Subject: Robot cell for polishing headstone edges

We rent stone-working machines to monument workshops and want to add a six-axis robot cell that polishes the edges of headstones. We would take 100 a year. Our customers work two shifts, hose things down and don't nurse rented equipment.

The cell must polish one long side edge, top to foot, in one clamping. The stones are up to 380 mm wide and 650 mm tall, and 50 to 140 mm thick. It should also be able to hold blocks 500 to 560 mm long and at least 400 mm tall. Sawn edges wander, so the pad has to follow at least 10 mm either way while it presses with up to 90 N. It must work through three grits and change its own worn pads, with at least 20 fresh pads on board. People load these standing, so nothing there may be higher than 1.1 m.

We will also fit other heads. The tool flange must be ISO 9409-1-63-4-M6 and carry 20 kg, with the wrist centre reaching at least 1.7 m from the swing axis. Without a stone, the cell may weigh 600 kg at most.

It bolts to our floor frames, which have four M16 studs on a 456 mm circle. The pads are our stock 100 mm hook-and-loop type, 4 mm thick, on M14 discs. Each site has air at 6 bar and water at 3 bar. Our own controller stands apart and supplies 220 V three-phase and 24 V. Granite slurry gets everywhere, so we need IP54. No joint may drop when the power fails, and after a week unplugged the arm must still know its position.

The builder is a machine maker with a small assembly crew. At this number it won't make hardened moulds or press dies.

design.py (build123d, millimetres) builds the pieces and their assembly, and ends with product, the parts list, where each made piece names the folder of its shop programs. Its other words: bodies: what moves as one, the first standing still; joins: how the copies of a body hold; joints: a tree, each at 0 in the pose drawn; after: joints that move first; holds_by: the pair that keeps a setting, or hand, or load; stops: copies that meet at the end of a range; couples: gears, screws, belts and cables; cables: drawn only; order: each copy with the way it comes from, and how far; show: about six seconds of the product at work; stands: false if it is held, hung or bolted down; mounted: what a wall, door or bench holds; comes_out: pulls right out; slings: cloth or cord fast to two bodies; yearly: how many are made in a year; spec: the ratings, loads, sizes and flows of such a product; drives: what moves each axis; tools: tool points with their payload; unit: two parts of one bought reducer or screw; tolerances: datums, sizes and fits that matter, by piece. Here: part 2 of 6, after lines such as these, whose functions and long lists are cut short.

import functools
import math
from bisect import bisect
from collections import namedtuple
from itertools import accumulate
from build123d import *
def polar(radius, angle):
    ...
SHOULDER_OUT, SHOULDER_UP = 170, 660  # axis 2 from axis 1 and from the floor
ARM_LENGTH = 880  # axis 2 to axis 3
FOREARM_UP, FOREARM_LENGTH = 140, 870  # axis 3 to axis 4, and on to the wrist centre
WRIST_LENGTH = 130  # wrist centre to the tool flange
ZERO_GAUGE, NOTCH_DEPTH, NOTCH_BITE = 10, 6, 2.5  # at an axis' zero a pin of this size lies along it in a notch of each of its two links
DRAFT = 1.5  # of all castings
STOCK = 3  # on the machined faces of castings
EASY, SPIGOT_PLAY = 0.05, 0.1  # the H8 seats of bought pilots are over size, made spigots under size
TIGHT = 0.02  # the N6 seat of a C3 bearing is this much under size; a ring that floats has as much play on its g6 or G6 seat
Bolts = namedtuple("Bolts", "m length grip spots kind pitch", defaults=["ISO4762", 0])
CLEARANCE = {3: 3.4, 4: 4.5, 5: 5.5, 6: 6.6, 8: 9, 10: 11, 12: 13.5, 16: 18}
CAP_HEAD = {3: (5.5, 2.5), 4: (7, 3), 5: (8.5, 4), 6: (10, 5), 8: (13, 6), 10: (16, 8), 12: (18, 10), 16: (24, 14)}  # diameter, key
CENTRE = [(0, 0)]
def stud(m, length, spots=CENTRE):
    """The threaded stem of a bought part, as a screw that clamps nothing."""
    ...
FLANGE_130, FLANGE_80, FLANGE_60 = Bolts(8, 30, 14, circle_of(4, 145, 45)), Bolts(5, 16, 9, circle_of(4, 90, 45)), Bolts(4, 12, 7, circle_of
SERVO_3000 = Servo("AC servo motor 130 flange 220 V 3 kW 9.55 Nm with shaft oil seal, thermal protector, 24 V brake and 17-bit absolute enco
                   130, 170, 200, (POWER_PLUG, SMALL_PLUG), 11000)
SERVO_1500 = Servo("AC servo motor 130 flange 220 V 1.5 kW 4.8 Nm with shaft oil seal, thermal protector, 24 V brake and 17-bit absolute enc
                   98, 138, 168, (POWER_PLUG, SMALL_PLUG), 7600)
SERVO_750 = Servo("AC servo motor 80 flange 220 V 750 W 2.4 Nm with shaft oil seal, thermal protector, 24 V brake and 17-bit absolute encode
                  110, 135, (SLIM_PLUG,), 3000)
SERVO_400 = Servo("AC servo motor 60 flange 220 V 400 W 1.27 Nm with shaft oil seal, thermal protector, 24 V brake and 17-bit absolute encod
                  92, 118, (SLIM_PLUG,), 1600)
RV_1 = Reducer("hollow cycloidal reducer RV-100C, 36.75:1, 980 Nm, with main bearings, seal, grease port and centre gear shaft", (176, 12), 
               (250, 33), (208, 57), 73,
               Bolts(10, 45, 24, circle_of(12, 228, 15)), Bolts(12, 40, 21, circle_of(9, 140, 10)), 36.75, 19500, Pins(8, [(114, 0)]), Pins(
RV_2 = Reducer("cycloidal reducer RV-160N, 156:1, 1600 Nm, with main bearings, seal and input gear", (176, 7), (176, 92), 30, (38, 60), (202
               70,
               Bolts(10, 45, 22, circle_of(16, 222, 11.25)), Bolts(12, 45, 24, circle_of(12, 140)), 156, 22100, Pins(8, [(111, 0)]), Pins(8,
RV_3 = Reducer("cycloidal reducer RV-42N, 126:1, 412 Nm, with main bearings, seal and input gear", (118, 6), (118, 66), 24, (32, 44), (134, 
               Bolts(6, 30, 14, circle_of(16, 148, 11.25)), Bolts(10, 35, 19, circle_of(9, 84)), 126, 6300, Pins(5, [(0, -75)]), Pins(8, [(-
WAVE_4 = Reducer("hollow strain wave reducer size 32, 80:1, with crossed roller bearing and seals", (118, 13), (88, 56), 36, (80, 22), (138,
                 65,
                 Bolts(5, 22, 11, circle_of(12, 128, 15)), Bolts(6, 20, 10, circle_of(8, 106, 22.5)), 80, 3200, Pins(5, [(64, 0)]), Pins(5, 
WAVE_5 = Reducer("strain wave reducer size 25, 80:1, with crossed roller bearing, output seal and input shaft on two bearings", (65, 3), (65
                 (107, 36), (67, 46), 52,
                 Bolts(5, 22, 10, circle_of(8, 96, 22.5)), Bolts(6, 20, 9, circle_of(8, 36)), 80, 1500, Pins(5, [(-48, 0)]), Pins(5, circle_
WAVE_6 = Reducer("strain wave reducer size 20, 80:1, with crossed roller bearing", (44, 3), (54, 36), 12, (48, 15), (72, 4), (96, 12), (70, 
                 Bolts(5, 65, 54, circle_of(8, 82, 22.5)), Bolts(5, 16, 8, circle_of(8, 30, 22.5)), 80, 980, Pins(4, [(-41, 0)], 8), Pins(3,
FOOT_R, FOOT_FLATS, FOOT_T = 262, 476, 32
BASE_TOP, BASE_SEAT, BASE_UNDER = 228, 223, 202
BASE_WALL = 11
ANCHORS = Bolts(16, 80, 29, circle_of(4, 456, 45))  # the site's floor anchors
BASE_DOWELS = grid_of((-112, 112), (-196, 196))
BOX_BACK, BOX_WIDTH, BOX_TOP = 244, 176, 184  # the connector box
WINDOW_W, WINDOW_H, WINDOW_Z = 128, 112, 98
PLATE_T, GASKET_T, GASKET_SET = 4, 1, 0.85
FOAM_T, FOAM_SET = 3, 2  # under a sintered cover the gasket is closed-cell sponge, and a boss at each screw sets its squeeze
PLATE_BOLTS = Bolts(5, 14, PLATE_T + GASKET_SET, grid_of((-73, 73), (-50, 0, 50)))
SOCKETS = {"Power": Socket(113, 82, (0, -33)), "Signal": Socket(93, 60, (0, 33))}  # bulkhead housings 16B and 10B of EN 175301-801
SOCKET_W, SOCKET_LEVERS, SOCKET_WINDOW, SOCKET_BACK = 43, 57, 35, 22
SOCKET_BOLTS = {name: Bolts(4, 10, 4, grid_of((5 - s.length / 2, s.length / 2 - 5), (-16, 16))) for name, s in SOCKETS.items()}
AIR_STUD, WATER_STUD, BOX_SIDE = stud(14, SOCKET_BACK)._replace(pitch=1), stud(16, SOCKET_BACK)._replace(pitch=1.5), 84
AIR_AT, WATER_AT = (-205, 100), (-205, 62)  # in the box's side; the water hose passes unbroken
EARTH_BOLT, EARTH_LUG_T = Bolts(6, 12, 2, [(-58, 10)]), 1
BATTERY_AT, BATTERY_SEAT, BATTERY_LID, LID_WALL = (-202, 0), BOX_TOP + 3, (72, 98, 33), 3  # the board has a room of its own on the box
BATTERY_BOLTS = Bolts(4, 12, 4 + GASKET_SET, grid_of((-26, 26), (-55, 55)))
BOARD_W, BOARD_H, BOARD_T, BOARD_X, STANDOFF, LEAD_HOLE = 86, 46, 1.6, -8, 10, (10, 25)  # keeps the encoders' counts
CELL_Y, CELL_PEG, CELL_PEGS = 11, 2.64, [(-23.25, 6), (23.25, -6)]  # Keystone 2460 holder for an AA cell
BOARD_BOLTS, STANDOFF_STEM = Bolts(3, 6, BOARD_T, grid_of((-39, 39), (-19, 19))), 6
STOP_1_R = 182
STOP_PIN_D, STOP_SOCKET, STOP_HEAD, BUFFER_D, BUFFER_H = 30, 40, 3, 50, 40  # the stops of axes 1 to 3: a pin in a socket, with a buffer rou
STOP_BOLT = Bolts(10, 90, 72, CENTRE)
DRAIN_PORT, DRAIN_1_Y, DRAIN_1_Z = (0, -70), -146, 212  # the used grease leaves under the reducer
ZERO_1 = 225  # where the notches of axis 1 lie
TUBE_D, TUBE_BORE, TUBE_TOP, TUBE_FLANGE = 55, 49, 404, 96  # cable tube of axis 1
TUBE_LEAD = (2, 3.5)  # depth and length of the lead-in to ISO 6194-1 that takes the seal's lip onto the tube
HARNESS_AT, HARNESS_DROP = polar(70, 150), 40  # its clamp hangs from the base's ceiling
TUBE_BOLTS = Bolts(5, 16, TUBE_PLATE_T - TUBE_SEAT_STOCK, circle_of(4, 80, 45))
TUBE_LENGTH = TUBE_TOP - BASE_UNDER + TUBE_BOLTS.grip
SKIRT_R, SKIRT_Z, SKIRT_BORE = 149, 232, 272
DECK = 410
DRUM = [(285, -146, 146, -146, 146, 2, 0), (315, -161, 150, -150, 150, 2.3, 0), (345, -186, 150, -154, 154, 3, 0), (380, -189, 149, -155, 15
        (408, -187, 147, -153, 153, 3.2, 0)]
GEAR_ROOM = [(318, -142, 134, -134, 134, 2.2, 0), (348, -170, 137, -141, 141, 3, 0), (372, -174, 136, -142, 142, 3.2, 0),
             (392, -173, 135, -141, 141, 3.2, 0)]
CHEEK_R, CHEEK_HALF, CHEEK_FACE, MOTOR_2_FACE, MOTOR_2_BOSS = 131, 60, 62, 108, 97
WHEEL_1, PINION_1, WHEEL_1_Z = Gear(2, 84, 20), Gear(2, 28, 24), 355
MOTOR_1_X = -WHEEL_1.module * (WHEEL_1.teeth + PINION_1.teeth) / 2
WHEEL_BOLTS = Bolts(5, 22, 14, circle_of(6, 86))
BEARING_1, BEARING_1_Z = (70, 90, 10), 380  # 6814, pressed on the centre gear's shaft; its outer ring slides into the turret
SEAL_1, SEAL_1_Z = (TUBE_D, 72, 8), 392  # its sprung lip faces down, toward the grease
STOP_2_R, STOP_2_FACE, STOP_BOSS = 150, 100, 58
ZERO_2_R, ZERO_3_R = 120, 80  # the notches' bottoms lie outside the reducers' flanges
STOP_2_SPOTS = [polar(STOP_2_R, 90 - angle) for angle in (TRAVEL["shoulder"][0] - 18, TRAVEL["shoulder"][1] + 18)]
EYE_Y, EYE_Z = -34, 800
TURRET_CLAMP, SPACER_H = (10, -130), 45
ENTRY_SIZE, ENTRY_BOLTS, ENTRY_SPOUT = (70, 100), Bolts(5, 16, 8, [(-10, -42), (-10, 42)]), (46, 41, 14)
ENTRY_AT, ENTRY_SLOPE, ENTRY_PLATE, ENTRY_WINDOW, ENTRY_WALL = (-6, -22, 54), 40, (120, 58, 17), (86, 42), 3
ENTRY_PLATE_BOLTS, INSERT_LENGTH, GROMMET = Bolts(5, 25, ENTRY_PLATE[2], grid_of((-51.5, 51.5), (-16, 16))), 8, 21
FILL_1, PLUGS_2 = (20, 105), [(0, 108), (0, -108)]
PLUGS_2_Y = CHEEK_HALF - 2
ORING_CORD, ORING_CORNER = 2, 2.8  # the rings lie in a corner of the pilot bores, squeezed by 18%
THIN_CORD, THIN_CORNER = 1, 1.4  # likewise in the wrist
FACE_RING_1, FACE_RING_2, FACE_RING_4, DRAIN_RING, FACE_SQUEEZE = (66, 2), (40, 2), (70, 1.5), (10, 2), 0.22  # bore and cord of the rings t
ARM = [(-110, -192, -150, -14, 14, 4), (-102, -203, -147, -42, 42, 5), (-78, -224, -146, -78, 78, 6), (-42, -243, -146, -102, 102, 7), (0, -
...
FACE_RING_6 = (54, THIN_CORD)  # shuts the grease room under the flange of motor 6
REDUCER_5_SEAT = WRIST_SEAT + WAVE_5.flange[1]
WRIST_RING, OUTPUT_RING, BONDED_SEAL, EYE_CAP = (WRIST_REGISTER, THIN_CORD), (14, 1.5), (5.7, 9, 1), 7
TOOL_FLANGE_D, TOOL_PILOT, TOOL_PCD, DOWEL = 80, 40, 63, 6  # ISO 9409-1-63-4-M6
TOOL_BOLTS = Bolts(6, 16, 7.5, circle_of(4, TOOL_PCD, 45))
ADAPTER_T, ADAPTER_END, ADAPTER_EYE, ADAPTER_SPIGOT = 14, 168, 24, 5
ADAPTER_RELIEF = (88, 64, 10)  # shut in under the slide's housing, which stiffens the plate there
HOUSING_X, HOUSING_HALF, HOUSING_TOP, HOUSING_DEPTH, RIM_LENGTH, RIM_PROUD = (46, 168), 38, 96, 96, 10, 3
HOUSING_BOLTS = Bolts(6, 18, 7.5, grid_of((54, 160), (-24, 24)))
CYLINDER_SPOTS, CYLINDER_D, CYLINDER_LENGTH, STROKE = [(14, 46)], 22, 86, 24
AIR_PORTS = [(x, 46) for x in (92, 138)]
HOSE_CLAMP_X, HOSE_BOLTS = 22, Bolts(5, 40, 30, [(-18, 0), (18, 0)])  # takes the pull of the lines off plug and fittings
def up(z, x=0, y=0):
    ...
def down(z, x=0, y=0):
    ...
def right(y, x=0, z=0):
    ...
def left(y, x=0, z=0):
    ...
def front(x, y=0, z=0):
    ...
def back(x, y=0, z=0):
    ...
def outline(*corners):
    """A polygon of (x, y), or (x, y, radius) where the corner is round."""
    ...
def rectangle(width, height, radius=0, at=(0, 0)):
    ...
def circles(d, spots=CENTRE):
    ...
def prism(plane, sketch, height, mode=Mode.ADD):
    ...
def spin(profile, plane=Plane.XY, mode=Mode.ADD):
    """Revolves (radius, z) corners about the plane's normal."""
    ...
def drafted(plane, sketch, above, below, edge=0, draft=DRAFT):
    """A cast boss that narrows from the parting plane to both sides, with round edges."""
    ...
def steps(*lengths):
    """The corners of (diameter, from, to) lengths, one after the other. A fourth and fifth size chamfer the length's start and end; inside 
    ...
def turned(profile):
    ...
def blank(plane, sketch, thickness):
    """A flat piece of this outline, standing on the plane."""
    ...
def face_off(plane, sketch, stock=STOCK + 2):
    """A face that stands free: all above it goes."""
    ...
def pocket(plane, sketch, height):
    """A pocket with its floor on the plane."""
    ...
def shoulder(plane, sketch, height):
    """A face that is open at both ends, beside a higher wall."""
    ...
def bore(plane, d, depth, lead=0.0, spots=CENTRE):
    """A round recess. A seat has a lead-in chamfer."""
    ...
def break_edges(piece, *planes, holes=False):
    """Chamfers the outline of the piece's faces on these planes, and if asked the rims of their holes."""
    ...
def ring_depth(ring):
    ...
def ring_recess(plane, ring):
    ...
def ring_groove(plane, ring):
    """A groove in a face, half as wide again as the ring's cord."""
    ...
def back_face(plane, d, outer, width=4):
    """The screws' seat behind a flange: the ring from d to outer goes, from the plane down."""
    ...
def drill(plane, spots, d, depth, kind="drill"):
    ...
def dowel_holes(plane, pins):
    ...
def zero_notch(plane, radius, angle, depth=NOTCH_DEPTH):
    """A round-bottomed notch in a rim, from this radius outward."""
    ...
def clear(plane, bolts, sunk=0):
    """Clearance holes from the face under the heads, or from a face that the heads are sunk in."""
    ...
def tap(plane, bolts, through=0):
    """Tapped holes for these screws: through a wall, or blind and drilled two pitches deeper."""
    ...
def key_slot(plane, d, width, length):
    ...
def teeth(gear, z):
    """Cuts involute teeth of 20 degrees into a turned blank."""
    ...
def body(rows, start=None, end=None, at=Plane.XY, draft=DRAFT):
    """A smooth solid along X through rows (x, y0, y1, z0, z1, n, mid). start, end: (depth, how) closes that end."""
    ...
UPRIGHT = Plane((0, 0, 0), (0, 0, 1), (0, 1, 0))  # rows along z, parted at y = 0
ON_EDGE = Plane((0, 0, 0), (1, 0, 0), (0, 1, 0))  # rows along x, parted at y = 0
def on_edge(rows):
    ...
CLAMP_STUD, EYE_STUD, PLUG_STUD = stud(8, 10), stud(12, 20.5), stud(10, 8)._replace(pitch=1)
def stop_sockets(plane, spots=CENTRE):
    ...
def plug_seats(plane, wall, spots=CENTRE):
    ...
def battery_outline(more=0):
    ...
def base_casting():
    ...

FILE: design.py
def make_base():
    outer, cores = base_casting()
    with BuildPart() as base:
        add(outer)
        add(cores, mode=Mode.SUBTRACT)
        face_off(down(0), rectangle(2 * FOOT_R, 2 * FOOT_R))
        face_off(back(-BOX_BACK, z=BOX_TOP / 2), rectangle(BOX_WIDTH + 10, BOX_TOP + 20), 10)
        drill(down(0), BASE_DOWELS, 8, FOOT_T, "ream")
        bore(down(BASE_UNDER - STOCK - 1), 166, STOCK + 1)
        ring_recess(down(BASE_UNDER), FACE_RING_1)
        tap(down(BASE_UNDER), TUBE_BOLTS)
        tap(down(BASE_UNDER), EARTH_BOLT)
        tap(down(BASE_UNDER, *HARNESS_AT), CLAMP_STUD)
        pocket(down(5, FOOT_FLATS / 2 - 18), rectangle(64, 24, 11), 5)  # drains the base
        face_off(up(BASE_TOP), circles(310) + rectangle(100, 76, 10, (STOP_1_R - 14, 0)))
        break_edges(base, up(BASE_TOP))
        bore(up(BASE_TOP), RV_1.nose[0], BASE_TOP - BASE_SEAT, 1)
        ring_recess(up(BASE_SEAT), FACE_RING_1)
        bore(up(BASE_SEAT), TUBE_D + 0.3, RV_1.out.grip)
        drill(up(BASE_SEAT), RV_1.out.spots, CLEARANCE[RV_1.out.m], RV_1.out.grip)
        dowel_holes(up(BASE_SEAT), RV_1.out_pins)
        zero_notch(up(BASE_TOP), SKIRT_R - 5, ZERO_1)
        stop_sockets(up(BASE_TOP, STOP_1_R))
        ring_recess(up(BASE_SEAT, *DRAIN_PORT), DRAIN_RING)
        drill(up(BASE_SEAT), [DRAIN_PORT], 8, BASE_SEAT - DRAIN_1_Z)
        bore(left(DRAIN_1_Y - 4, z=DRAIN_1_Z), 20, 4)
        drill(left(DRAIN_1_Y, z=DRAIN_1_Z), CENTRE, PLUG_STUD.m - PLUG_STUD.pitch, DRAIN_PORT[1] - DRAIN_1_Y + 5)
        tap(left(DRAIN_1_Y, z=DRAIN_1_Z), PLUG_STUD, through=PLUG_STUD.length + 2)
        for spot, stem in ((AIR_AT, AIR_STUD), (WATER_AT, WATER_STUD)):
            bore(left(-BOX_SIDE - 4, *spot), 26, 4)
            tap(left(-BOX_SIDE, *spot), stem, through=BASE_WALL)
        face_off(up(BATTERY_SEAT, *BATTERY_AT), battery_outline(8))
        tap(up(BATTERY_SEAT, *BATTERY_AT), BATTERY_BOLTS)
        tap(up(BATTERY_SEAT, BATTERY_AT[0] + BOARD_X), stud(BOARD_BOLTS.m, STANDOFF_STEM, [(y, x) for x, y in BOARD_BOLTS.spots]))
        bore(up(BATTERY_SEAT, BATTERY_AT[0] + LEAD_HOLE[1]), LEAD_HOLE[0], BATTERY_SEAT - BOX_TOP + BASE_WALL, 1)
        bore(up(FOOT_T + 1), 40, FOOT_T + 1 - ANCHORS.grip, spots=ANCHORS.spots)
        drill(down(0), ANCHORS.spots, CLEARANCE[ANCHORS.m], FOOT_T)
        tap(back(-BOX_BACK, z=WINDOW_Z), PLATE_BOLTS)
    return base.part


AXIS_2 = dict(x=SHOULDER_OUT, z=SHOULDER_UP)
TURRET_SEAT = BASE_SEAT + RV_1.pilot[1]


@functools.cache
def turret_casting():
    parting = left(0)
    nose, crown = SHOULDER_OUT + CHEEK_R, SHOULDER_UP + CHEEK_R
    cheek = outline((50, 300), (150, 300), (nose - 3, 432, 30), (nose, crown, CHEEK_R - 1), (46, crown, 110), (-2, 625, 40), (44, 450, 150))
    half_cheek = drafted(Plane.XY, cheek, CHEEK_HALF, 0, 5)
    with BuildPart() as outer:
        spin([(0, SKIRT_Z - STOCK), (SKIRT_R, SKIRT_Z - STOCK), (SKIRT_R, 298, 12), (136, 316), (0, 316)])
        add(body(DRUM, end=(12, "flat"), at=UPRIGHT))
        prism(front(-250, z=DRUM[-1][0] - 0.5), outline((0, 0), polar(200, -DRAFT), (200, 9), (-200, 9), polar(200, 180 + DRAFT)), 500, Mode.SUBTRACT)
        add(parting * (half_cheek + half_cheek.mirror(Plane.XY)))
        add(drafted(left(0, **AXIS_2), circles(RV_2.flange[0] + 6), CHEEK_FACE + STOCK, 0))
        for spot in STOP_2_SPOTS:
            add(drafted(left(0, **AXIS_2), circles(STOP_BOSS, [spot]), STOP_2_FACE + STOCK, 0))
        add(drafted(left(0, **AXIS_2), circles(2 * MOTOR_2_BOSS + 4), 0, MOTOR_2_FACE + STOCK, 4))
        add(drafted(parting, outline((-182, 385), (48, 385), (48, DECK + STOCK + 2), (-182, DECK + STOCK + 2)), 72, 72, 4))  # seat of motor 1
        add(drafted(parting, outline((-140, SKIRT_Z + 4), (-200, SKIRT_Z + 4, 8), (-200, 310, 20), (-178, 360), (-140, 360)), LUG_HALF, LUG_HALF, 4))  # stop lug
        add(drafted(parting, rectangle(52, 40, 8, (SHOULDER_OUT, EYE_Z - 15)), 55, 14, 4))  # carries the lifting eye
    with BuildPart() as gear_core:
        spin([(0, SKIRT_Z - 45), (SKIRT_BORE / 2, SKIRT_Z - 45), (SKIRT_BORE / 2, TURRET_SEAT - STOCK, 10), (100, TURRET_SEAT - STOCK), (100, 325), (0, 325)])
        add(body(GEAR_ROOM, at=UPRIGHT))
        prism(up(BEARING_1_Z - 2), circles(112), 30, Mode.SUBTRACT)
        prism(up(DECK - 28, MOTOR_1_X), rectangle(150, 140, 10), 30, Mode.SUBTRACT)
        prism(up(DECK - 30, *TURRET_CLAMP), circles(28), 30, Mode.SUBTRACT)
        prism(up(360), circles(48), DECK - 360 + 35)
        prism(up(DECK), rectangle(ENTRY_SIZE[0] + 2, ENTRY_SIZE[1] + 6, 14), 15)  # its print leaves the entry hood a flat seat
        prism(up(360, MOTOR_1_X), circles(SERVO_3000.pilot - 8), DECK - 360 + 35)
    with BuildPart() as shoulder_core:
        spin([(0, -105), (97, -105), (98, -26), (117, -26, 8), (117, 47, 12), (76, 47, 8), (76, 80, 10), (51, 80), (50, 145), (0, 145)], right(0, **AXIS_2))
    with BuildPart() as cheek_core:
        room = outline((62, 410, 8), (164, 410, 8), (166, 336, 4), (287, 438, 18), (288, 640), (30, 680), (14, 625, 30), (54, 456, 100)) - Pos(SHOULDER_OUT,
            SHOULDER_UP) * circles(2 * CHEEK_R - 6)
        prism(left(48), room.faces().sort_by(SortBy.AREA)[-1], 96)
        prism(left(-28, **AXIS_2), circles(STOP_BOSS - 6, STOP_2_SPOTS), 24, Mode.SUBTRACT)
        prism(Plane((215, 0, 398), (0, 1, 0), (1, 0, -1.13)), rectangle(76, 112, 16), 70)  # the window under the cheek
        prism(back(70, z=456), rectangle(60, 56, 14), 44)
    return outer.part, [gear_core.part, shoulder_core.part, cheek_core.part]


def make_turret():
    outer, cores = turret_casting()
    with BuildPart() as turret:
        add(outer)
        add(cores, mode=Mode.SUBTRACT)
        face_off(down(SKIRT_Z), circles(2 * SKIRT_R + 10))
        break_edges(turret, down(SKIRT_Z))
        bore(down(TURRET_SEAT - STOCK - 1), RV_1.flange[0] + 4, STOCK + 1)
        bore(down(TURRET_SEAT), RV_1.pilot[0], 20, ORING_CORNER)
        tap(down(TURRET_SEAT), RV_1.case)
        dowel_holes(down(TURRET_SEAT), RV_1.case_pins)
        zero_notch(down(SKIRT_Z), SKIRT_R - 5, -ZERO_1)
        bore(down(BEARING_1_Z - 2), BEARING_1[1] + TIGHT, BEARING_1[2] + 2, 1)
        bore(down(BEARING_1_Z + BEARING_1[2]), BEARING_1[1] - 6, 1)  # the shoulder touches the outer ring only
        bore(down(SEAL_1_Z - 1), SEAL_1[1], SEAL_1[2] + 1, 0.8)
        bore(down(SEAL_1_Z + SEAL_1[2]), TUBE_D + 5, 18)
        pocket(up(DECK, MOTOR_1_X), rectangle(136, 136, 11), 8)
        bore(up(DECK, MOTOR_1_X), SERVO_3000.pilot, 28, ORING_CORNER)
        tap(up(DECK, MOTOR_1_X), FLANGE_130)
        tap(up(DECK), ENTRY_BOLTS)
        bore(up(DECK), 26, 8, spots=[TURRET_CLAMP, FILL_1])
        tap(up(DECK - 8, *FILL_1), PLUG_STUD, through=11)
        tap(up(DECK - 8, *TURRET_CLAMP), CLAMP_STUD)
        face_off(up(EYE_Z, SHOULDER_OUT, -20), rectangle(70, 90), 8)
        tap(up(EYE_Z, SHOULDER_OUT, EYE_Y), EYE_STUD)
        face_off(left(-STOP_2_FACE, **AXIS_2), circles(STOP_BOSS + 2, STOP_2_SPOTS))
        break_edges(turret, left(-STOP_2_FACE))
        stop_sockets(left(-STOP_2_FACE, **AXIS_2), STOP_2_SPOTS)
        bore(left(-CHEEK_FACE - STOCK - 1, **AXIS_2), RV_2.flange[0] + 4, STOCK + 1)
        bore(left(-CHEEK_FACE, **AXIS_2), RV_2.pilot[0], 38, ORING_CORNER)
        tap(left(-CHEEK_FACE, **AXIS_2), RV_2.case)
        dowel_holes(left(-CHEEK_FACE, **AXIS_2), RV_2.case_pins)
        zero_notch(left(-CHEEK_FACE, **AXIS_2), ZERO_2_R, 90)
        face_off(right(MOTOR_2_FACE, **AXIS_2), circles(2 * MOTOR_2_BOSS + 10))
        break_edges(turret, right(MOTOR_2_FACE))
        bore(right(MOTOR_2_FACE, **AXIS_2), SERVO_3000.pilot, 28, ORING_CORNER)
        tap(right(MOTOR_2_FACE, **AXIS_2), FLANGE_130)
        plug_seats(right(PLUGS_2_Y, **AXIS_2), 16, PLUGS_2)
    return turret.part


def hatch_outline():
    return rectangle(HATCH_L, HATCH_W, 30)


@functools.cache
def lower_arm_casting():
    with BuildPart() as outer:
        add(body(ARM))
        spin([(0, -HUB_2_FACE + STOCK), (HUB_2_R, -HUB_2_FACE + STOCK), (HUB_2_R, -175), (0, -175)], right(0))
        spin([(0, -HUB_3_FACE + STOCK), (HUB_3_R, -HUB_3_FACE + STOCK), (HUB_3_R, -175), (0, -175)], right(0, ARM_LENGTH))
        add(drafted(Plane.XY, outline((80, -104), (LUG_R, -104, 6), (LUG_R, -175), (80, -175)), LUG_HALF, LUG_HALF, 4))  # stop lug of axis 2
        prism(right(-180, ARM_LENGTH - STOP_3_R), circles(STOP_BOSS), 180 - STOP_3_FACE + STOCK)
        add(drafted(Plane.XY, outline((80, -HUB_2_FACE), (ZERO_2_R + 8, -HUB_2_FACE), (ZERO_2_R + 8, -112), (80, -112)), 11, 11, 2))  # takes the zero notch
        add(drafted(up(60, ARM_LENGTH, -HUB_3_FACE - 12), rectangle(24, 22, 4), ZERO_3_R + 5 - 60, 0, 2))  # likewise
        for x, seat in ARM_CLAMPS:
            add(drafted(up(seat - 24, x, ARM_CLAMP_Y), circles(36), 24, 0))
        add(drafted(Plane.XY, rectangle(32, 40, 5, (ARM_BOSS[0], 20 - ARM_BOSS[1])), 16, 16, 4))
    with BuildPart() as core:
        add(body(ARM_ROOM, start=(12, "flat"), end=(12, "flat")))
        for x, y in HATCH_SEATS:
            prism(right(y - 16, x), rectangle(HATCH_L + 12, HATCH_W + 12, 36), 25, Mode.SUBTRACT)
            prism(right(-200, x), rectangle(84, 58, 24), 85)
        prism(right(-STOP_3_FACE - 72, ARM_LENGTH - STOP_3_R + 30), rectangle(110, 50, 24), 72, Mode.SUBTRACT)  # round the stop's socket
        for x, seat in ARM_CLAMPS:
            prism(up(seat - 22, x, ARM_CLAMP_Y), circles(30), 30, Mode.SUBTRACT)
    wells = []
    for x, radius, floor in ((0, HUB_2_WELL, HUB_2_SEAT + RV_2.out.grip), (ARM_LENGTH, HUB_3_WELL, HUB_3_SEAT + RV_3.out.grip)):
        with BuildPart() as well:
            spin([(0, floor + STOCK), (radius - 2, floor + STOCK, 3), (radius, 330), (0, 330)], left(0, x))
        wells.append(well.part)
    return outer.part, [core.part, *wells]


def make_lower_arm():
    outer, cores = lower_arm_casting()
    with BuildPart() as arm:
        add(outer)
        add(cores, mode=Mode.SUBTRACT)
        for x, radius, face, seat, unit, *zero in ((0, HUB_2_R, HUB_2_FACE, HUB_2_SEAT, RV_2, ZERO_2_R, 0), (ARM_LENGTH, HUB_3_R, HUB_3_FACE, HUB_3_SEAT, RV_3, ZERO_3_R, -90)):
            face_off(right(-face, x), circles(2 * radius + 6))
            bore(right(-face, x), unit.nose[0], seat - face, 1)
            ring_recess(right(-seat, x), FACE_RING_2)
            dowel_holes(right(-seat, x), unit.out_pins)
            zero_notch(right(-face, x), *zero)
            drill(right(-seat, x), unit.out.spots, CLEARANCE[unit.out.m], unit.out.grip + STOCK)
            bore(left(-seat - unit.out.grip - STOCK - 1, x), 2 * (unit.out.spots[0][0] + CAP_HEAD[unit.out.m][0] / 2 + 1), STOCK + 1)
        for x, y in HATCH_SEATS:
            pocket(right(y, x), rectangle(HATCH_L + 2, HATCH_W + 2, 31), 10)
            tap(right(y, x), HATCH_BOLTS)
        bore(right(STOCK + 1 - STOP_3_FACE, ARM_LENGTH - STOP_3_R), STOP_BOSS + 4, STOCK + 1)
        stop_sockets(right(-STOP_3_FACE, ARM_LENGTH - STOP_3_R))
        for x, seat in ARM_CLAMPS:
            tap(up(seat, x, ARM_CLAMP_Y), CLAMP_STUD)
    return arm.part


AXIS_4 = dict(z=FOREARM_UP)


def motor_4_pockets(less=0):
    """The motor's, and beside it the bay in which the wrist's leads enter the hollow shaft."""
    return [rectangle(82 - less, 82 - less, 8.5, (MOTOR_4_Y, 0)), rectangle(76 - less, 64 - less, 11, (2, 0))]


@functools.cache
def elbow_casting():
    parting = left(0)
    with BuildPart() as outer:
        add(body(on_edge(ELBOW), at=ON_EDGE))
        prism(up(0, ELBOW[0][0] + 0.5), outline((0, 0), polar(130, 90 - DRAFT), (-9, 130), (-9, -130), polar(130, DRAFT - 90)), 250, Mode.SUBTRACT)
        add(drafted(parting, circles(2 * BARREL_R), ELBOW_FACE + STOCK, 52, 2))
        add(drafted(parting, rectangle(136, 136, 14), 30, MOTOR_3_FACE + STOCK, 2))
        add(drafted(parting, outline((30, -72), (64, -52), (156, 80), (156, 110), (30, 110)), 50, 50, 10))
        for angle, way in zip(STOP_3_ANGLES, (-1, 1)):
            (root, wide), (tip, narrow) = STOP_3_LUG
            add(drafted(parting, Rot(0, 0, angle - 90) * outline((root, 0), (tip, 0, 10), (tip, way * narrow, 10), (root, way * wide)), STOP_3_REACH, 10, 4))
            add(drafted(parting, Rot(0, 0, angle - 90) * outline((70, way), (root + 8, way), (root + 8, way * (wide - 6)), (54, way * (wide - 6))), ELBOW_FACE - 2, 8))
        add(drafted(parting, rectangle(56, 26, 5, (0, BRACKET_Z + 8)), 12, 42, 3))
        add(drafted(parting, rectangle(58, 40, 5, (VALVE_AT[0], VALVE_SEAT - 15)), 50, 66, 3))
        add(drafted(parting, rectangle(34, 26, 5, (ELBOW_CLAMP[0], ELBOW_CLAMP[2] - 10)), 42, 8, 3))
    with BuildPart() as elbow_core:
        spin([(0, -135), (63, -135), (64, -64), (74, -64, 6), (74, 42, 10), (51, 42), (50, 110), (0, 110)], right(0))
        prism(left(39), outline((40, -55), (126, 62, 6), (30, 62)), 78)
    with BuildPart() as roll_core:
        add(body(on_edge(ELBOW_ROOM), at=ON_EDGE))
        prism(front(130, **AXIS_4), circles(WAVE_4.pilot[0] - 6), 95)
        prism(front(ELBOW_SEAT + STOCK, **AXIS_4), circles(WAVE_4.flange[0] - 5), 60)
        prism(front(50, **AXIS_4), circles(40) + circles(48, [(MOTOR_4_Y, 0)]), 40)
        for room in motor_4_pockets(2 * STOCK):
            prism(back(ELBOW_WEB - STOCK, **AXIS_4), room, 85)
    return outer.part, [elbow_core.part, roll_core.part]


def make_elbow_housing():
    outer, cores = elbow_casting()
    with BuildPart() as housing:
        add(outer)
        add(cores, mode=Mode.SUBTRACT)
        bore(left(-ELBOW_FACE - STOCK - 1), 2 * BARREL_R, STOCK + 1)
        bore(left(-ELBOW_FACE), RV_3.pilot[0], 32, ORING_CORNER)
        tap(left(-ELBOW_FACE), RV_3.case)
        dowel_holes(left(-ELBOW_FACE), RV_3.case_pins)
        zero_notch(left(-ELBOW_FACE), ZERO_3_R, 180)
        pocket(right(MOTOR_3_FACE), rectangle(137, 137, 11), STOCK + 1)
        bore(right(MOTOR_3_FACE), SERVO_1500.pilot, 32, ORING_CORNER)
        tap(right(MOTOR_3_FACE), FLANGE_130)
        plug_seats(right(FILL_3_Y, *FILL_3), 10)
        bore(back(VENT_3[0] - 5, VENT_3[1]), 22, 5)
        tap(back(*VENT_3), PLUG_STUD, through=9)
        plug_seats(right(FILL_4_Y, *PLUGS_4), 11)
        plug_seats(left(VENT_4_Y, *PLUGS_4), 11)
        face_off(front(ELBOW_FRONT, **AXIS_4), circles(170))
        bore(front(ELBOW_FRONT, **AXIS_4), WAVE_4.flange[0] + 1, ELBOW_FRONT - ELBOW_SEAT)
        bore(front(ELBOW_SEAT, **AXIS_4), WAVE_4.pilot[0] + EASY, 30, ORING_CORNER)
        tap(front(ELBOW_SEAT, **AXIS_4), WAVE_4.case)
        dowel_holes(front(ELBOW_SEAT, **AXIS_4), WAVE_4.case_pins)
        zero_notch(front(ELBOW_FRONT, **AXIS_4), NECK_BELL / 2 - NOTCH_BITE, 180)
        bore(front(ELBOW_ROOM[0][0], **AXIS_4), SEAL_4[1], ELBOW_ROOM[0][0] - SEAL_4_X, 1)
        shoulder(back(ELBOW_BACK, z=FOREARM_UP), rectangle(210, 146, at=(26, -19)), 2 * STOCK + 1)
        for room in motor_4_pockets():
            pocket(back(ELBOW_WEB, **AXIS_4), room, ELBOW_WEB - ELBOW_BACK)
        bore(back(ELBOW_WEB, **AXIS_4), SEAL_4[0] + 2, 6)
        ring_recess(back(ELBOW_WEB, MOTOR_4_Y, **AXIS_4), FACE_RING_4)
        bore(back(ELBOW_WEB, MOTOR_4_Y, **AXIS_4), SERVO_750.pilot + EASY, 4)
        bore(back(ELBOW_WEB + 4, MOTOR_4_Y, **AXIS_4), 58, 10)
        tap(back(ELBOW_WEB, MOTOR_4_Y, **AXIS_4), FLANGE_80)
        tap(back(ELBOW_BACK, **AXIS_4), ELBOW_BOLTS)
        pocket(up(VALVE_SEAT, *VALVE_AT), rectangle(66, 126, 11), 8)
        tap(up(VALVE_SEAT, *VALVE_AT), VALVE_BOLTS)
        pocket(up(ELBOW_CLAMP[2], ELBOW_CLAMP[0], -17), rectangle(42, 60, 11), 8)
        tap(up(ELBOW_CLAMP[2], *ELBOW_CLAMP[:2]), CLAMP_STUD)
        face_off(down(BRACKET_Z, y=15), rectangle(66, 66), 8)
        tap(down(BRACKET_Z, y=2 * BRACKET_BOLTS.spots[0][1]), BRACKET_BOLTS)
    return housing.part


NECK_LENGTH = NECK_END + NECK_SPIGOT - NECK_START
BELL_T, NECK_FACE = BELL_BOLTS.grip, NECK_END - NECK_START


@functools.cache
def neck_casting():
    """Along z, from the bell."""
    flange = NECK_FACE - NECK_BOLTS.grip
    with BuildPart() as outer:
        spin([(0, -STOCK), (NECK_BELL / 2 - 1, -STOCK), (NECK_BELL / 2, 4), (NECK_BELL / 2 - 1, BELL_T + 1, 5), (NECK_SIDE[0][0], BELL_T + 3), *NECK_SIDE[1:],
              (NECK_COLLAR / 2, flange - STOCK - 0.5), (NECK_FLANGE / 2, flange - 2), (NECK_FLANGE / 2, NECK_LENGTH + STOCK), (0, NECK_LENGTH + STOCK)])
    with BuildPart() as core:
        spin([(0, -50), (41, -50), (41, 14, 4), (52, 24, 6), *[(r - 7, z) for r, z, _ in NECK_SIDE[1:]], (NECK_BORE / 2 - STOCK, flange + 2),
              (NECK_BORE / 2 - STOCK, NECK_LENGTH + 50), (0, NECK_LENGTH + 50)])
    return outer.part, [core.part]


def make_forearm_neck():
    outer, cores = neck_casting()
    with BuildPart() as neck:
        add(outer)
        add(cores, mode=Mode.SUBTRACT)
        back_face(down(BELL_T), 2 * NECK_SIDE[0][0] + 1, NECK_BELL)
        face_off(down(0), circles(NECK_BELL + 6))
        bore(down(0), ROLL_SPIGOT, 4, 0.5)
        drill(down(0), BELL_BOLTS.spots, CLEARANCE[6], BELL_T)
        dowel_holes(down(0), BELL_PINS)
        back_face(up(NECK_FACE - NECK_BOLTS.grip), NECK_COLLAR, NECK_FLANGE)
        face_off(up(NECK_LENGTH), circles(NECK_FLANGE + 6))
        pocket(up(NECK_FACE), circles(NECK_FLANGE + 30) - circles(NECK_PILOT - SPIGOT_PLAY), NECK_SPIGOT)
        break_edges(neck, down(0), up(NECK_FACE))
        bore(up(NECK_LENGTH), NECK_BORE, 24, 0.5)
        drill(up(NECK_FACE), NECK_BOLTS.spots, CLEARANCE[6], NECK_BOLTS.grip)
        dowel_holes(up(NECK_FACE), NECK_PINS)
    return neck.part


def cheek_outline(inset=0):
    r = FORK_R - inset
    with BuildSketch() as sketch:
        add(outline((0, -r), (0, r), (FORK_BACK + inset, r, FORK_CORNER - inset), (FORK_BACK + inset, -r, FORK_CORNER - inset)))
        Circle(r)
    return sketch.sketch


CHEEKS = ((right, 1, STUB_SEAT, STUB_RIM, 0.5), (left, -1, REDUCER_5_SEAT, DRIVE_RIM, THIN_CORNER))  # the flange's seat, the rim, and the bore's lead-in

@functools.cache
def fork_casting():
    lean = (FORK_R + 5) * math.tan(math.radians(DRAFT))
    with BuildPart() as outer:
        prism(right(-DRIVE_RIM - STOCK), cheek_outline(), DRIVE_RIM + STUB_RIM + 2 * STOCK)
        gap = outline(*[(side * (FORK_GAP - 0.5 + lean * abs(k)), side * k * (FORK_R + 5)) for side in (1, -1) for k in (-1, 0, 1)])
        prism(front(FORK_BACK - 10), gap, 340, Mode.SUBTRACT)
        with BuildPart():
            add(body(FORK, end=(22, "barrel")))
            prism(left(100, FORK[-1][0] - 1.5), outline((0, 0), polar(60, 90 + 2 * DRAFT), (9, 60), (9, -60), polar(60, -90 - 2 * DRAFT)), 200, Mode.SUBTRACT)
        add(drafted(down(-50, FORK_CLAMP[0]), circles(30), -50 - FORK_CLAMP[1], 0))
    with BuildPart() as core:
        add(body(FORK_ROOM, end=(18, "barrel")))
        prism(up(FORK_CLAMP[1], FORK_CLAMP[0]), circles(22), 21, Mode.SUBTRACT)
        prism(back(-290), circles(NECK_BORE), 80)
        for side, way, seat, rim, _ in CHEEKS:
            prism(side(way * FORK_FLOOR), cheek_outline(RIM), rim + 30 - FORK_FLOOR)
            prism(side(way * FORK_FLOOR), circles(2 * (FORK_R - RIM) + 2), seat + STOCK - FORK_FLOOR, Mode.SUBTRACT)
            prism(side(way * (FORK_GAP - 3)), circles(WAVE_5.collar[0] - 8), rim - FORK_GAP)
        for x, z in SLOT_BOLTS.spots:
            prism(left(-FORK_FLOOR, x - BELT_SPAN, z * 1.1), rectangle(18, 24, 7), MOTOR_5_SEAT + STOCK - FORK_FLOOR, Mode.SUBTRACT)
        prism(right(-FORK_FLOOR - 10, -BELT_SPAN - 17), rectangle(118, 72, 12), 2 * FORK_FLOOR + 20)
    return outer.part, [core.part]


def make_fork():
    outer, cores = fork_casting()
    with BuildPart() as fork:
        add(outer)
        add(cores, mode=Mode.SUBTRACT)
        for side, way, seat, rim, lead in CHEEKS:
            face_off(side(way * rim), cheek_outline(-3))
            bore(side(way * (seat + STOCK + 1)), WAVE_5.flange[0] + 2, STOCK + 1)
            bore(side(way * seat), WAVE_5.collar[0] + EASY, seat - FORK_GAP + 1, lead)
            tap(side(way * rim), COVER_BOLTS)
        tap(right(STUB_SEAT), STUB_BOLTS, through=STUB_SEAT - FORK_GAP + 1)
        tap(right(FORK_FLOOR, *CLIP_AT), CLIP_BOLT)
        tap(left(-REDUCER_5_SEAT), WAVE_5.case)
        dowel_holes(left(-REDUCER_5_SEAT), WAVE_5.case_pins)
        pocket(left(-MOTOR_5_SEAT, -BELT_SPAN), rectangle(MOTOR_5_PLATE[0] + 10, MOTOR_5_PLATE[1] + 4, 11), STOCK + 1)
        tap(left(-MOTOR_5_SEAT, -BELT_SPAN), SLOT_BOLTS)
        pocket(down(NOTCH_DEPTH - FORK_R, y=-FORK_GAP - 5), rectangle(ZERO_GAUGE, 26, 4.9), NOTCH_DEPTH + 1)  # the zero notch
        tap(down(FORK_CLAMP[1], FORK_CLAMP[0]), CLAMP_STUD)
        face_off(back(NECK_END), circles(130))
        bore(back(NECK_END), NECK_PILOT, NECK_SPIGOT + 0.5, 0.5)
        tap(back(NECK_END), NECK_BOLTS)
        dowel_holes(back(NECK_END), NECK_PINS)
    return fork.part


@functools.cache
def fork_cover_casting():
    """Its rim on z = 0, its crown below."""
    with BuildPart() as outer:
        add(drafted(down(2), cheek_outline(), COVER_LIP + 2, 0))
        add(drafted(down(2), cheek_outline(RIM), COVER_H + 2, 0, 7))
    return outer.part, [drafted(down(2), cheek_outline(RIM + 4), COVER_H - 2, 10, 4)]


def make_fork_cover():
    outer, cores = fork_cover_casting()
    with BuildPart() as cover:
        add(outer)
        add(cores, mode=Mode.SUBTRACT)
        face_off(up(0), cheek_outline(-8))
        drill(up(0), COVER_BOLTS.spots, CLEARANCE[4], COVER_LIP)
    return cover.part


@functools.cache
def wrist_casting():
    with BuildPart() as outer:
        add(body(WRIST, start=(9, "flat"), draft=0.5))
        prism(right(-WRIST_HALF - 2), circles(WRIST_HUB), 2 * WRIST_HALF + 4)
        add(drafted(down(0, y=7.5 - WRIST_HALF), rectangle(24, 14, 5), FORK_R + 2, 0, 2))  # takes the zero notch
    with BuildPart() as core:
        prism(front(-63), rectangle(WRIST_CAVITY, WRIST_CAVITY, 12), 165)
        prism(right(0), circles(42), 85)
    return outer.part, [core.part]


def make_wrist_housing():
    outer, cores = wrist_casting()
    with BuildPart() as wrist:
        add(outer)
        add(cores, mode=Mode.SUBTRACT)
        for side, way in ((right, 1), (left, -1)):
            bore(side(way * (WRIST_HALF + 3)), WRIST_HUB + 2, 3)
        bore(left(-WRIST_HALF), WAVE_5.nose[0] + EASY, WRIST_HALF - WRIST_SEAT, 0.5)
        drill(left(-WRIST_SEAT), WAVE_5.out.spots, CLEARANCE[6], 15)
        dowel_holes(left(-WRIST_SEAT), WAVE_5.out_pins)
        zero_notch(left(-WRIST_HALF), FORK_R - NOTCH_DEPTH, -90, 15)
        bore(right(WRIST_HALF), BEARING_5[1] - TIGHT, WRIST_HALF - BEARING_5_Y, 0.5)
        bore(right(BEARING_5_Y), 48, BEARING_5_Y + WRIST_SEAT - WAVE_5.out.grip + PRESSURE_RING_T)
        rim = front(WRIST_FRONT + REGISTER_H - RIM_RELIEF)
        face_off(rim, circles(WRIST_D + 8))
        bore(rim, WRIST_REGISTER, REGISTER_H - RIM_RELIEF, THIN_CORNER - RIM_RELIEF)
        tap(front(WRIST_FRONT), WAVE_6.case)
        dowel_holes(front(WRIST_FRONT), WRIST_PINS)
    return wrist.part


# ================================================================ turned, milled and laser-cut pieces of the arm
def plate_outline():
    return rectangle(164, 134, 8) - circles(CLEARANCE[5], PLATE_BOLTS.spots)


def make_connector_plate():
    with BuildPart() as plate:
        blank(Plane.XY, plate_outline() - [rectangle(s.window, SOCKET_WINDOW, 2, s.at) for s in SOCKETS.values()], PLATE_T)
        for name, socket in SOCKETS.items():
            tap(up(PLATE_T, *socket.at), SOCKET_BOLTS[name], through=PLATE_T)
    return plate.part


def make_plate_gasket():
    with BuildPart() as gasket:
        blank(Plane.XY, plate_outline() - rectangle(WINDOW_W, WINDOW_H, 12), GASKET_T)
    return gasket.part


def battery_room():
    return rectangle(BATTERY_LID[0] - 2 * LID_WALL, BATTERY_LID[1] - 2 * LID_WALL, 3)


def make_battery_lid():  # nothing under it is above 5 V, so the cell is changed with the controller on
    width, length, height = BATTERY_LID
    with BuildPart() as lid:
        prism(Plane.XY, rectangle(width, length, 6), height)
        fillet(lid.faces().sort_by(Axis.Z)[-1].edges(), 3)
        prism(Plane.XY, battery_outline() - circles(CLEARANCE[4], BATTERY_BOLTS.spots), BATTERY_BOLTS.grip - GASKET_SET)
        prism(Plane.XY, battery_room(), height - LID_WALL, Mode.SUBTRACT)
    return lid.part


def make_battery_gasket():
    with BuildPart() as gasket:
        blank(Plane.XY, battery_outline() - battery_room() - circles(CLEARANCE[4], BATTERY_BOLTS.spots), GASKET_T)
    return gasket.part


def make_stop_pin():
    top = BUFFER_H + STOP_HEAD
    with BuildPart() as pin:
        turned([(0, -STOP_SOCKET), *steps((STOP_PIN_D - SPIGOT_PLAY, -STOP_SOCKET, BUFFER_H, 1), (BUFFER_D - 12, BUFFER_H, top, 0, 0.5)), (0, top)])
        clear(up(top), STOP_BOLT, top + STOP_SOCKET - STOP_BOLT.grip)
    return pin.part


def make_battery_board():
    with BuildPart() as board:
        prism(Plane.XY, rectangle(BOARD_W, BOARD_H) - circles(3.2, BOARD_BOLTS.spots) - Pos(0, CELL_Y) * circles(CELL_PEG, CELL_PEGS), BOARD_T)
    return board.part


def make_cable_tube():
    with BuildPart() as pipe:
        prism(Plane.XY, circles(TUBE_D) - circles(TUBE_BORE), TUBE_LENGTH)
        spin([(TUBE_D / 2 - TUBE_LEAD[0], 0), (TUBE_D / 2, -TUBE_LEAD[1]), (TUBE_D / 2, 0)], up(TUBE_LENGTH), Mode.SUBTRACT)
    return pipe.part


def make_tube_flange():
    with BuildPart() as flange:
        blank(Plane.XY, circles(TUBE_FLANGE) - circles(TUBE_D + 0.3) - circles(CLEARANCE[5], TUBE_BOLTS.spots), TUBE_BOLTS.grip)
    return flange.part


ENTRY_FACE = Plane(ENTRY_AT, (0, *polar(1, ENTRY_SLOPE)), (0, *polar(1, ENTRY_SLOPE + 90)))  # from the deck; x runs up the slope


def make_entry_hood():  # its spout turns in the cable tube
    (spout, way, reach), half, window, width = ENTRY_SPOUT, ENTRY_PLATE[0] / 2, ENTRY_WINDOW[0] / 2, ENTRY_PLATE[1] + 2
    under_face = lambda along, depth: tuple(ENTRY_FACE.from_local_coords((along, 0, -depth)))[1:]
    toe, heel, floor = under_face(-half, INSERT_LENGTH + 3), under_face(half, INSERT_LENGTH + 3), ENTRY_BOLTS.grip
    low, high = under_face(-window, INSERT_LENGTH + 4), under_face(window, INSERT_LENGTH + 4)
    with BuildPart() as hood:
        prism(up(FOAM_SET), rectangle(*ENTRY_SIZE, 13), floor - FOAM_SET)
        prism(Plane.XY, circles(9, ENTRY_BOLTS.spots), FOAM_SET)
        prism(up(-reach), circles(spout), reach + FOAM_SET)
        chamfer(hood.faces().sort_by(Axis.Z)[0].edges(), 0.6)
        prism(front(ENTRY_AT[0] - width / 2), outline(under_face(-half, 0), toe, (heel[0], toe[1]), heel, under_face(half, 0)), width)
        room = outline(under_face(-window, 4), low, (low[0], floor), (heel[0] - ENTRY_WALL, floor), (heel[0] - ENTRY_WALL, high[1]), high, under_face(window, 4))
        prism(front(ENTRY_AT[0] - width / 2 + ENTRY_WALL), room, width - 2 * ENTRY_WALL, Mode.SUBTRACT)
        prism(ENTRY_FACE, rectangle(*ENTRY_WINDOW, 3), -5, Mode.SUBTRACT)
        drill(up(floor), CENTRE, way, floor + reach)
        clear(up(floor), ENTRY_BOLTS)
        drill(ENTRY_FACE, ENTRY_PLATE_BOLTS.spots, ENTRY_PLATE_BOLTS.m + 1, INSERT_LENGTH + 1)
    return hood.part


def make_entry_gasket():
    with BuildPart() as gasket:
        blank(Plane.XY, rectangle(*ENTRY_SIZE, 13) - circles(TUBE_D + 3) - circles(9.5, ENTRY_BOLTS.spots), FOAM_T)
    return gasket.part


def tip(gear):
    return gear.module * (gear.teeth + 2)


def make_swing_wheel():
    with BuildPart() as wheel:
        turned(steps((tip(WHEEL_1), 0, WHEEL_1.width, 0.5, 0.5)) + steps((72, 0, WHEEL_1.width, -1, -1))[::-1])
        clear(up(WHEEL_1.width), WHEEL_BOLTS, WHEEL_1.width - WHEEL_BOLTS.grip)
        teeth(WHEEL_1, 0)
    return wheel.part


def pinion(gear, servo, hub, length):
    """Stands on the motor shaft's collar."""
    with BuildPart() as gearwheel:
        turned(steps((hub, 0, length - gear.width, 0.5), (tip(gear), length - gear.width, length, 0.5, 0.5)) + steps((servo.shaft, 0, length, -0.5, -0.5))[::-1])
        key_slot(Plane.XY, servo.shaft, servo.key, length)
        teeth(gear, length - gear.width)
    return gearwheel.part


PINION_1_LENGTH, PINION_4_LENGTH = 50, 34


def make_swing_pinion():
    return pinion(PINION_1, SERVO_3000, 38, PINION_1_LENGTH)


def make_roll_pinion():
    return pinion(PINION_4, SERVO_750, 34, PINION_4_LENGTH)


def make_roll_wheel():
    with BuildPart() as wheel:
        turned(steps((tip(WHEEL_4), 0, WHEEL_4.width, 0.5, 0.5)) + steps((HOLLOW_SHAFT, 0, WHEEL_4.width, -0.5, -0.5))[::-1])
        key_slot(Plane.XY, HOLLOW_SHAFT, 8, WHEEL_4.width)
        teeth(WHEEL_4, 0)
    return wheel.part


def make_roll_flange():
    """Between the reducer and the neck's bell."""
    seat, top = 3 + WAVE_4.out.grip, ROLL_FLANGE_T + 3
    with BuildPart() as flange:
        turned(steps((NECK_BELL, 0, ROLL_FLANGE_T, 1, 0.5), (ROLL_SPIGOT - SPIGOT_PLAY, ROLL_FLANGE_T, top, 0, 0.5))
               + steps((WAVE_4.nose[0] + EASY, 0, 3, -0.5), (58, 3, 6), (50, 6, 9), (80, 9, top, 0, -0.5))[::-1])
        clear(up(ROLL_FLANGE_T), WAVE_4.out, ROLL_FLANGE_T - seat)
        tap(up(ROLL_FLANGE_T), BELL_BOLTS)
        dowel_holes(up(ROLL_FLANGE_T), BELL_PINS)
        dowel_holes(down(3), WAVE_4.out_pins)
        zero_notch(down(0), NECK_BELL / 2 - NOTCH_BITE, 180)
    return flange.part


def make_roll_sleeve():  # keeps the wrist's cables off the turning hollow shaft
    with BuildPart() as sleeve:
        spin(steps((57.4, -3, 0), (34, 0, 128)) + steps((30, -3, 128, -1.5, -0.8))[::-1])
    return sleeve.part


def make_arm_hatch():
    with BuildPart() as hatch:
        blank(Plane.XY, hatch_outline() - circles(CLEARANCE[5], HATCH_BOLTS.spots), HATCH_T)
    return hatch.part


def scallops(width):
    """Open outward from each screw of the elbow's cover."""
    with BuildSketch() as sketch:
        for spot, way in ELBOW_SCREWS.items():
            with Locations(Pos(*spot) * Rot(0, 0, way) * Pos(15, 0)):
                SlotCenterToCenter(30, width)
    return sketch.sketch


def elbow_rim(inset=0):
    """The outline of the cover's rim, in lines and arcs."""
    _, low, high, near, far, _ = ELBOW_COVER[-1]
    top, bottom = FOREARM_UP - high + inset, FOREARM_UP - low - inset
    return outline((near + inset, top, 34 - inset), (far - 55, top, 200), (far - inset, top + 10, 30 - inset),
                   (far - inset, bottom - 10, 30 - inset), (far - 55, bottom, 200), (near + inset, bottom, 34 - inset))


def make_elbow_cover():
    rows = on_edge([(*row, 0) for row in ELBOW_COVER])
    room = [(x + COVER_WALL * (k == 0) + (k == len(rows) - 1), y0 + COVER_WALL, y1 - COVER_WALL, z0 + COVER_WALL, z1 - COVER_WALL, n, mid)
            for k, (x, y0, y1, z0, z1, n, mid) in enumerate(rows)]
    face = back(ELBOW_BACK, **AXIS_4)
    rim, heads = face.offset(FOAM_SET), face.offset(ELBOW_BOLTS.grip)
    with BuildPart() as cover:
        add(body(room, start=(13, "flat"), at=ON_EDGE, draft=0))
        prism(face.offset(-2), scallops(14.5), 110, Mode.SUBTRACT)
        prism(rim.offset(-3), elbow_rim(-10) - elbow_rim(COVER_LAND), 3 + COVER_WALL, Mode.SUBTRACT)
        prism(up(GLAND_AT[2] - GLAND_WALL, *GLAND_AT[:2]), circles(GLAND_M + 14), 20, Mode.SUBTRACT)
        hollow = cover.part
        add(body(rows, start=(16, "flat"), at=ON_EDGE, draft=0), mode=Mode.REPLACE)
        prism(up(GLAND_AT[2] - GLAND_WALL + 1, *GLAND_AT[:2]), circles(GLAND_M + 9), GLAND_WALL - 1)
        add(hollow, mode=Mode.SUBTRACT)
        prism(heads, scallops(8.5), 110, Mode.SUBTRACT)
        prism(face, circles(8, ELBOW_BOLTS.spots), ELBOW_BOLTS.grip)
        clear(heads, ELBOW_BOLTS)
        drill(up(*GLAND_AT[2:], *GLAND_AT[:2]), CENTRE, GLAND_M + 0.5, GLAND_WALL + 1)
    return cover.part


def make_elbow_gasket():
    with BuildPart() as gasket:
        blank(Plane.XY, elbow_rim() - scallops(8.5) - motor_4_pockets(), FOAM_T)
    return gasket.part


def make_regulator_bracket():
    holes = circles(CLEARANCE[6], BRACKET_BOLTS.spots) + Pos(0, REGULATOR_Y) * circles(CLEARANCE[5], REGULATOR_BOLTS.spots)
    with BuildPart() as bracket:
        blank(Plane.XY, rectangle(52, REGULATOR_Y + 30, 6, (0, REGULATOR_Y / 2 + 20)) - holes, BRACKET_T)
    return bracket.part


def make_cover_gasket():
    with BuildPart() as gasket:
        blank(Plane.XY, cheek_outline() - cheek_outline(RIM) - circles(CLEARANCE[4], COVER_BOLTS.spots), GASKET_T)
    return gasket.part


def make_bend_motor_plate():  # its slots tension the belt
    length, width, thickness = MOTOR_5_PLATE
    with BuildSketch() as flat:
        RectangleRounded(length, width, 4)
        Circle(SERVO_400.pilot / 2 - 0.4, mode=Mode.SUBTRACT)
        with Locations(*SLOT_BOLTS.spots):
            SlotCenterToCenter(5, CLEARANCE[5], mode=Mode.SUBTRACT)
    with BuildPart() as plate:
        blank(Plane.XY, flat.sketch, thickness)
        bore(down(0), SERVO_400.pilot + EASY, thickness, 0.5)
        tap(down(0), FLANGE_60, through=thickness)
    return plate.part


def make_pressure_ring():
    with BuildPart() as ring:
        blank(Plane.XY, circles(47.4) - circles(22) - circles(CLEARANCE[6], WAVE_5.out.spots), PRESSURE_RING_T)
    return ring.part


def make_stub_axle():
    end, (recess, depth) = STUB_SEAT + STUB_BOLTS.grip - BEARING_5_Y, STUB_RECESS
    pilot, collar = STUB_SEAT + STUB_BOLTS.grip - FORK_GAP, end - BEARING_5[2] - BEARING_5_FLOAT
    with BuildPart() as axle:
        turned(steps((WAVE_5.flange[0], 0, STUB_BOLTS.grip, 0.5), (WAVE_5.collar[0] - SPIGOT_PLAY / 2, STUB_BOLTS.grip, pilot, 0, 0.5), (STUB_SEAL[0], pilot, collar, 0, 0.3),
                     (BEARING_5[0] - TIGHT, collar, end, 0, 0.5))
               + steps((recess, 0, depth, -2), (STUB_BORE, depth, end, -1, -0.5))[::-1])
        clear(down(0), STUB_BOLTS)
    return axle.part


def make_twist_motor_flange():
    length = SEAT_6 - WRIST_FRONT
    with BuildPart() as flange:
        turned(steps((WRIST_REGISTER - SPIGOT_PLAY, 0, REGISTER_H, 0.4), (WRIST_D, REGISTER_H, length, 0, 0.5))
               + steps((SERVO_400.pilot + EASY, 0, 11, -0.5), (WAVE_6.pilot[0] + EASY, 11, length, 0, -THIN_CORNER))[::-1])
        dowel_holes(down(0), WRIST_PINS)
        dowel_holes(up(length), WAVE_6.case_pins)
        ring_groove(up(length), WRIST_RING)
        ring_groove(down(0), FACE_RING_6)
        drill(down(0), WAVE_6.case.spots, CLEARANCE[5], length)
        tap(down(0), FLANGE_60)
    return flange.part


RING_BACK = OUTPUT_6 - WAVE_6.flange[1]


def make_flange_ring():
    length = RING_TOP - RING_BACK
    with BuildPart() as ring:
        turned(steps((WRIST_D, 0, length, 0.5, 1.5)) + steps((WAVE_6.collar[0] + EASY, 0, 9, -THIN_CORNER), (56, 9, 12), (SEAL_6[1], 12, length, 0, -0.8))[::-1])
        sunk = RING_TOP - WRIST_FRONT - WAVE_6.case.grip + BONDED_SEAL[2]
        clear(up(length), WAVE_6.case._replace(grip=length - sunk), sunk)
        dowel_holes(down(0), WAVE_6.case_pins)
        ring_groove(down(0), WRIST_RING)
        zero_notch(up(length), TOOL_FLANGE_D / 2 - NOTCH_BITE, 0)
    return ring.part


FLANGE_BACK, FLANGE_T = OUTPUT_6 - 2, 9
DOWEL_AT = [(TOOL_PCD / 2, 0)]


def make_tool_flange():  # ISO 9409-1-63-4-M6
    length = WRIST_LENGTH - FLANGE_BACK
    floor, recess = 2 + WAVE_6.out.grip, 2 + ring_depth(OUTPUT_RING)
    with BuildPart() as flange:
        turned([(0, recess), *steps((WAVE_6.nose[0] + EASY, 0, 2, -0.4), (OUTPUT_RING[0] + 2 * OUTPUT_RING[1] + 1.2, 2, recess))[::-1],
                *steps((SEAL_6[0], 0, length - FLANGE_T, 1), (TOOL_FLANGE_D, length - FLANGE_T, length, 0, 0.8)),
                *steps((TOOL_PILOT, floor, length, 0, -THIN_CORNER))[::-1], (0, floor)])
        clear(up(floor), WAVE_6.out)
        drill(up(floor), WAVE_6.out_pins.spots, WAVE_6.out_pins.d, WAVE_6.out.grip, "ream")
        zero_notch(up(length), TOOL_FLANGE_D / 2 - NOTCH_BITE, 0, FLANGE_T + 0.5)
        tap(up(length), TOOL_BOLTS, through=FLANGE_T)
        drill(up(length), DOWEL_AT, DOWEL, FLANGE_T, "ream")
    return flange.part


# ================================================================ polishing head, adapter and housing as they lie on the tool flange
def make_head_adapter():
    radius = TOOL_FLANGE_D / 2
    with BuildSketch() as shape:
        add(outline((0, -radius), (ADAPTER_END, -radius, 4), (ADAPTER_END, radius, 4), (0, radius)))
        Circle(radius)
    with BuildPart() as adapter:
        blank(up(-ADAPTER_SPIGOT), shape.sketch, ADAPTER_T + ADAPTER_SPIGOT)
        clear(up(ADAPTER_T), TOOL_BOLTS, ADAPTER_T - TOOL_BOLTS.grip)
        bore(up(ADAPTER_T), ADAPTER_EYE, ADAPTER_T + ADAPTER_SPIGOT, 0.8)
        pocket(up(ADAPTER_T - ADAPTER_RELIEF[2], sum(HOUSING_X) / 2), rectangle(*ADAPTER_RELIEF[:2], 11), ADAPTER_RELIEF[2])
        pocket(down(0), rectangle(ADAPTER_END + 2 * radius, 3 * radius, 11, (ADAPTER_END / 2 - radius / 2, 0)) - circles(TOOL_PILOT - SPIGOT_PLAY), ADAPTER_SPIGOT)
        clear(down(0), HOUSING_BOLTS, ADAPTER_T - HOUSING_BOLTS.grip)
        drill(down(0), DOWEL_AT, DOWEL + 0.02, ADAPTER_T, "ream")
        tap(left(-radius, HOSE_CLAMP_X, ADAPTER_T / 2), HOSE_BOLTS)
    return adapter.part


GLUE_PLAY = 0.04  # retaining compound holds the ball bushes, which a press fit would pinch
CYLINDER_NOSE, PORT_STUD = Bolts(26, 14, 0, CYLINDER_SPOTS, pitch=1.5), stud(5, 5, [(x, -z) for x, z in AIR_PORTS])
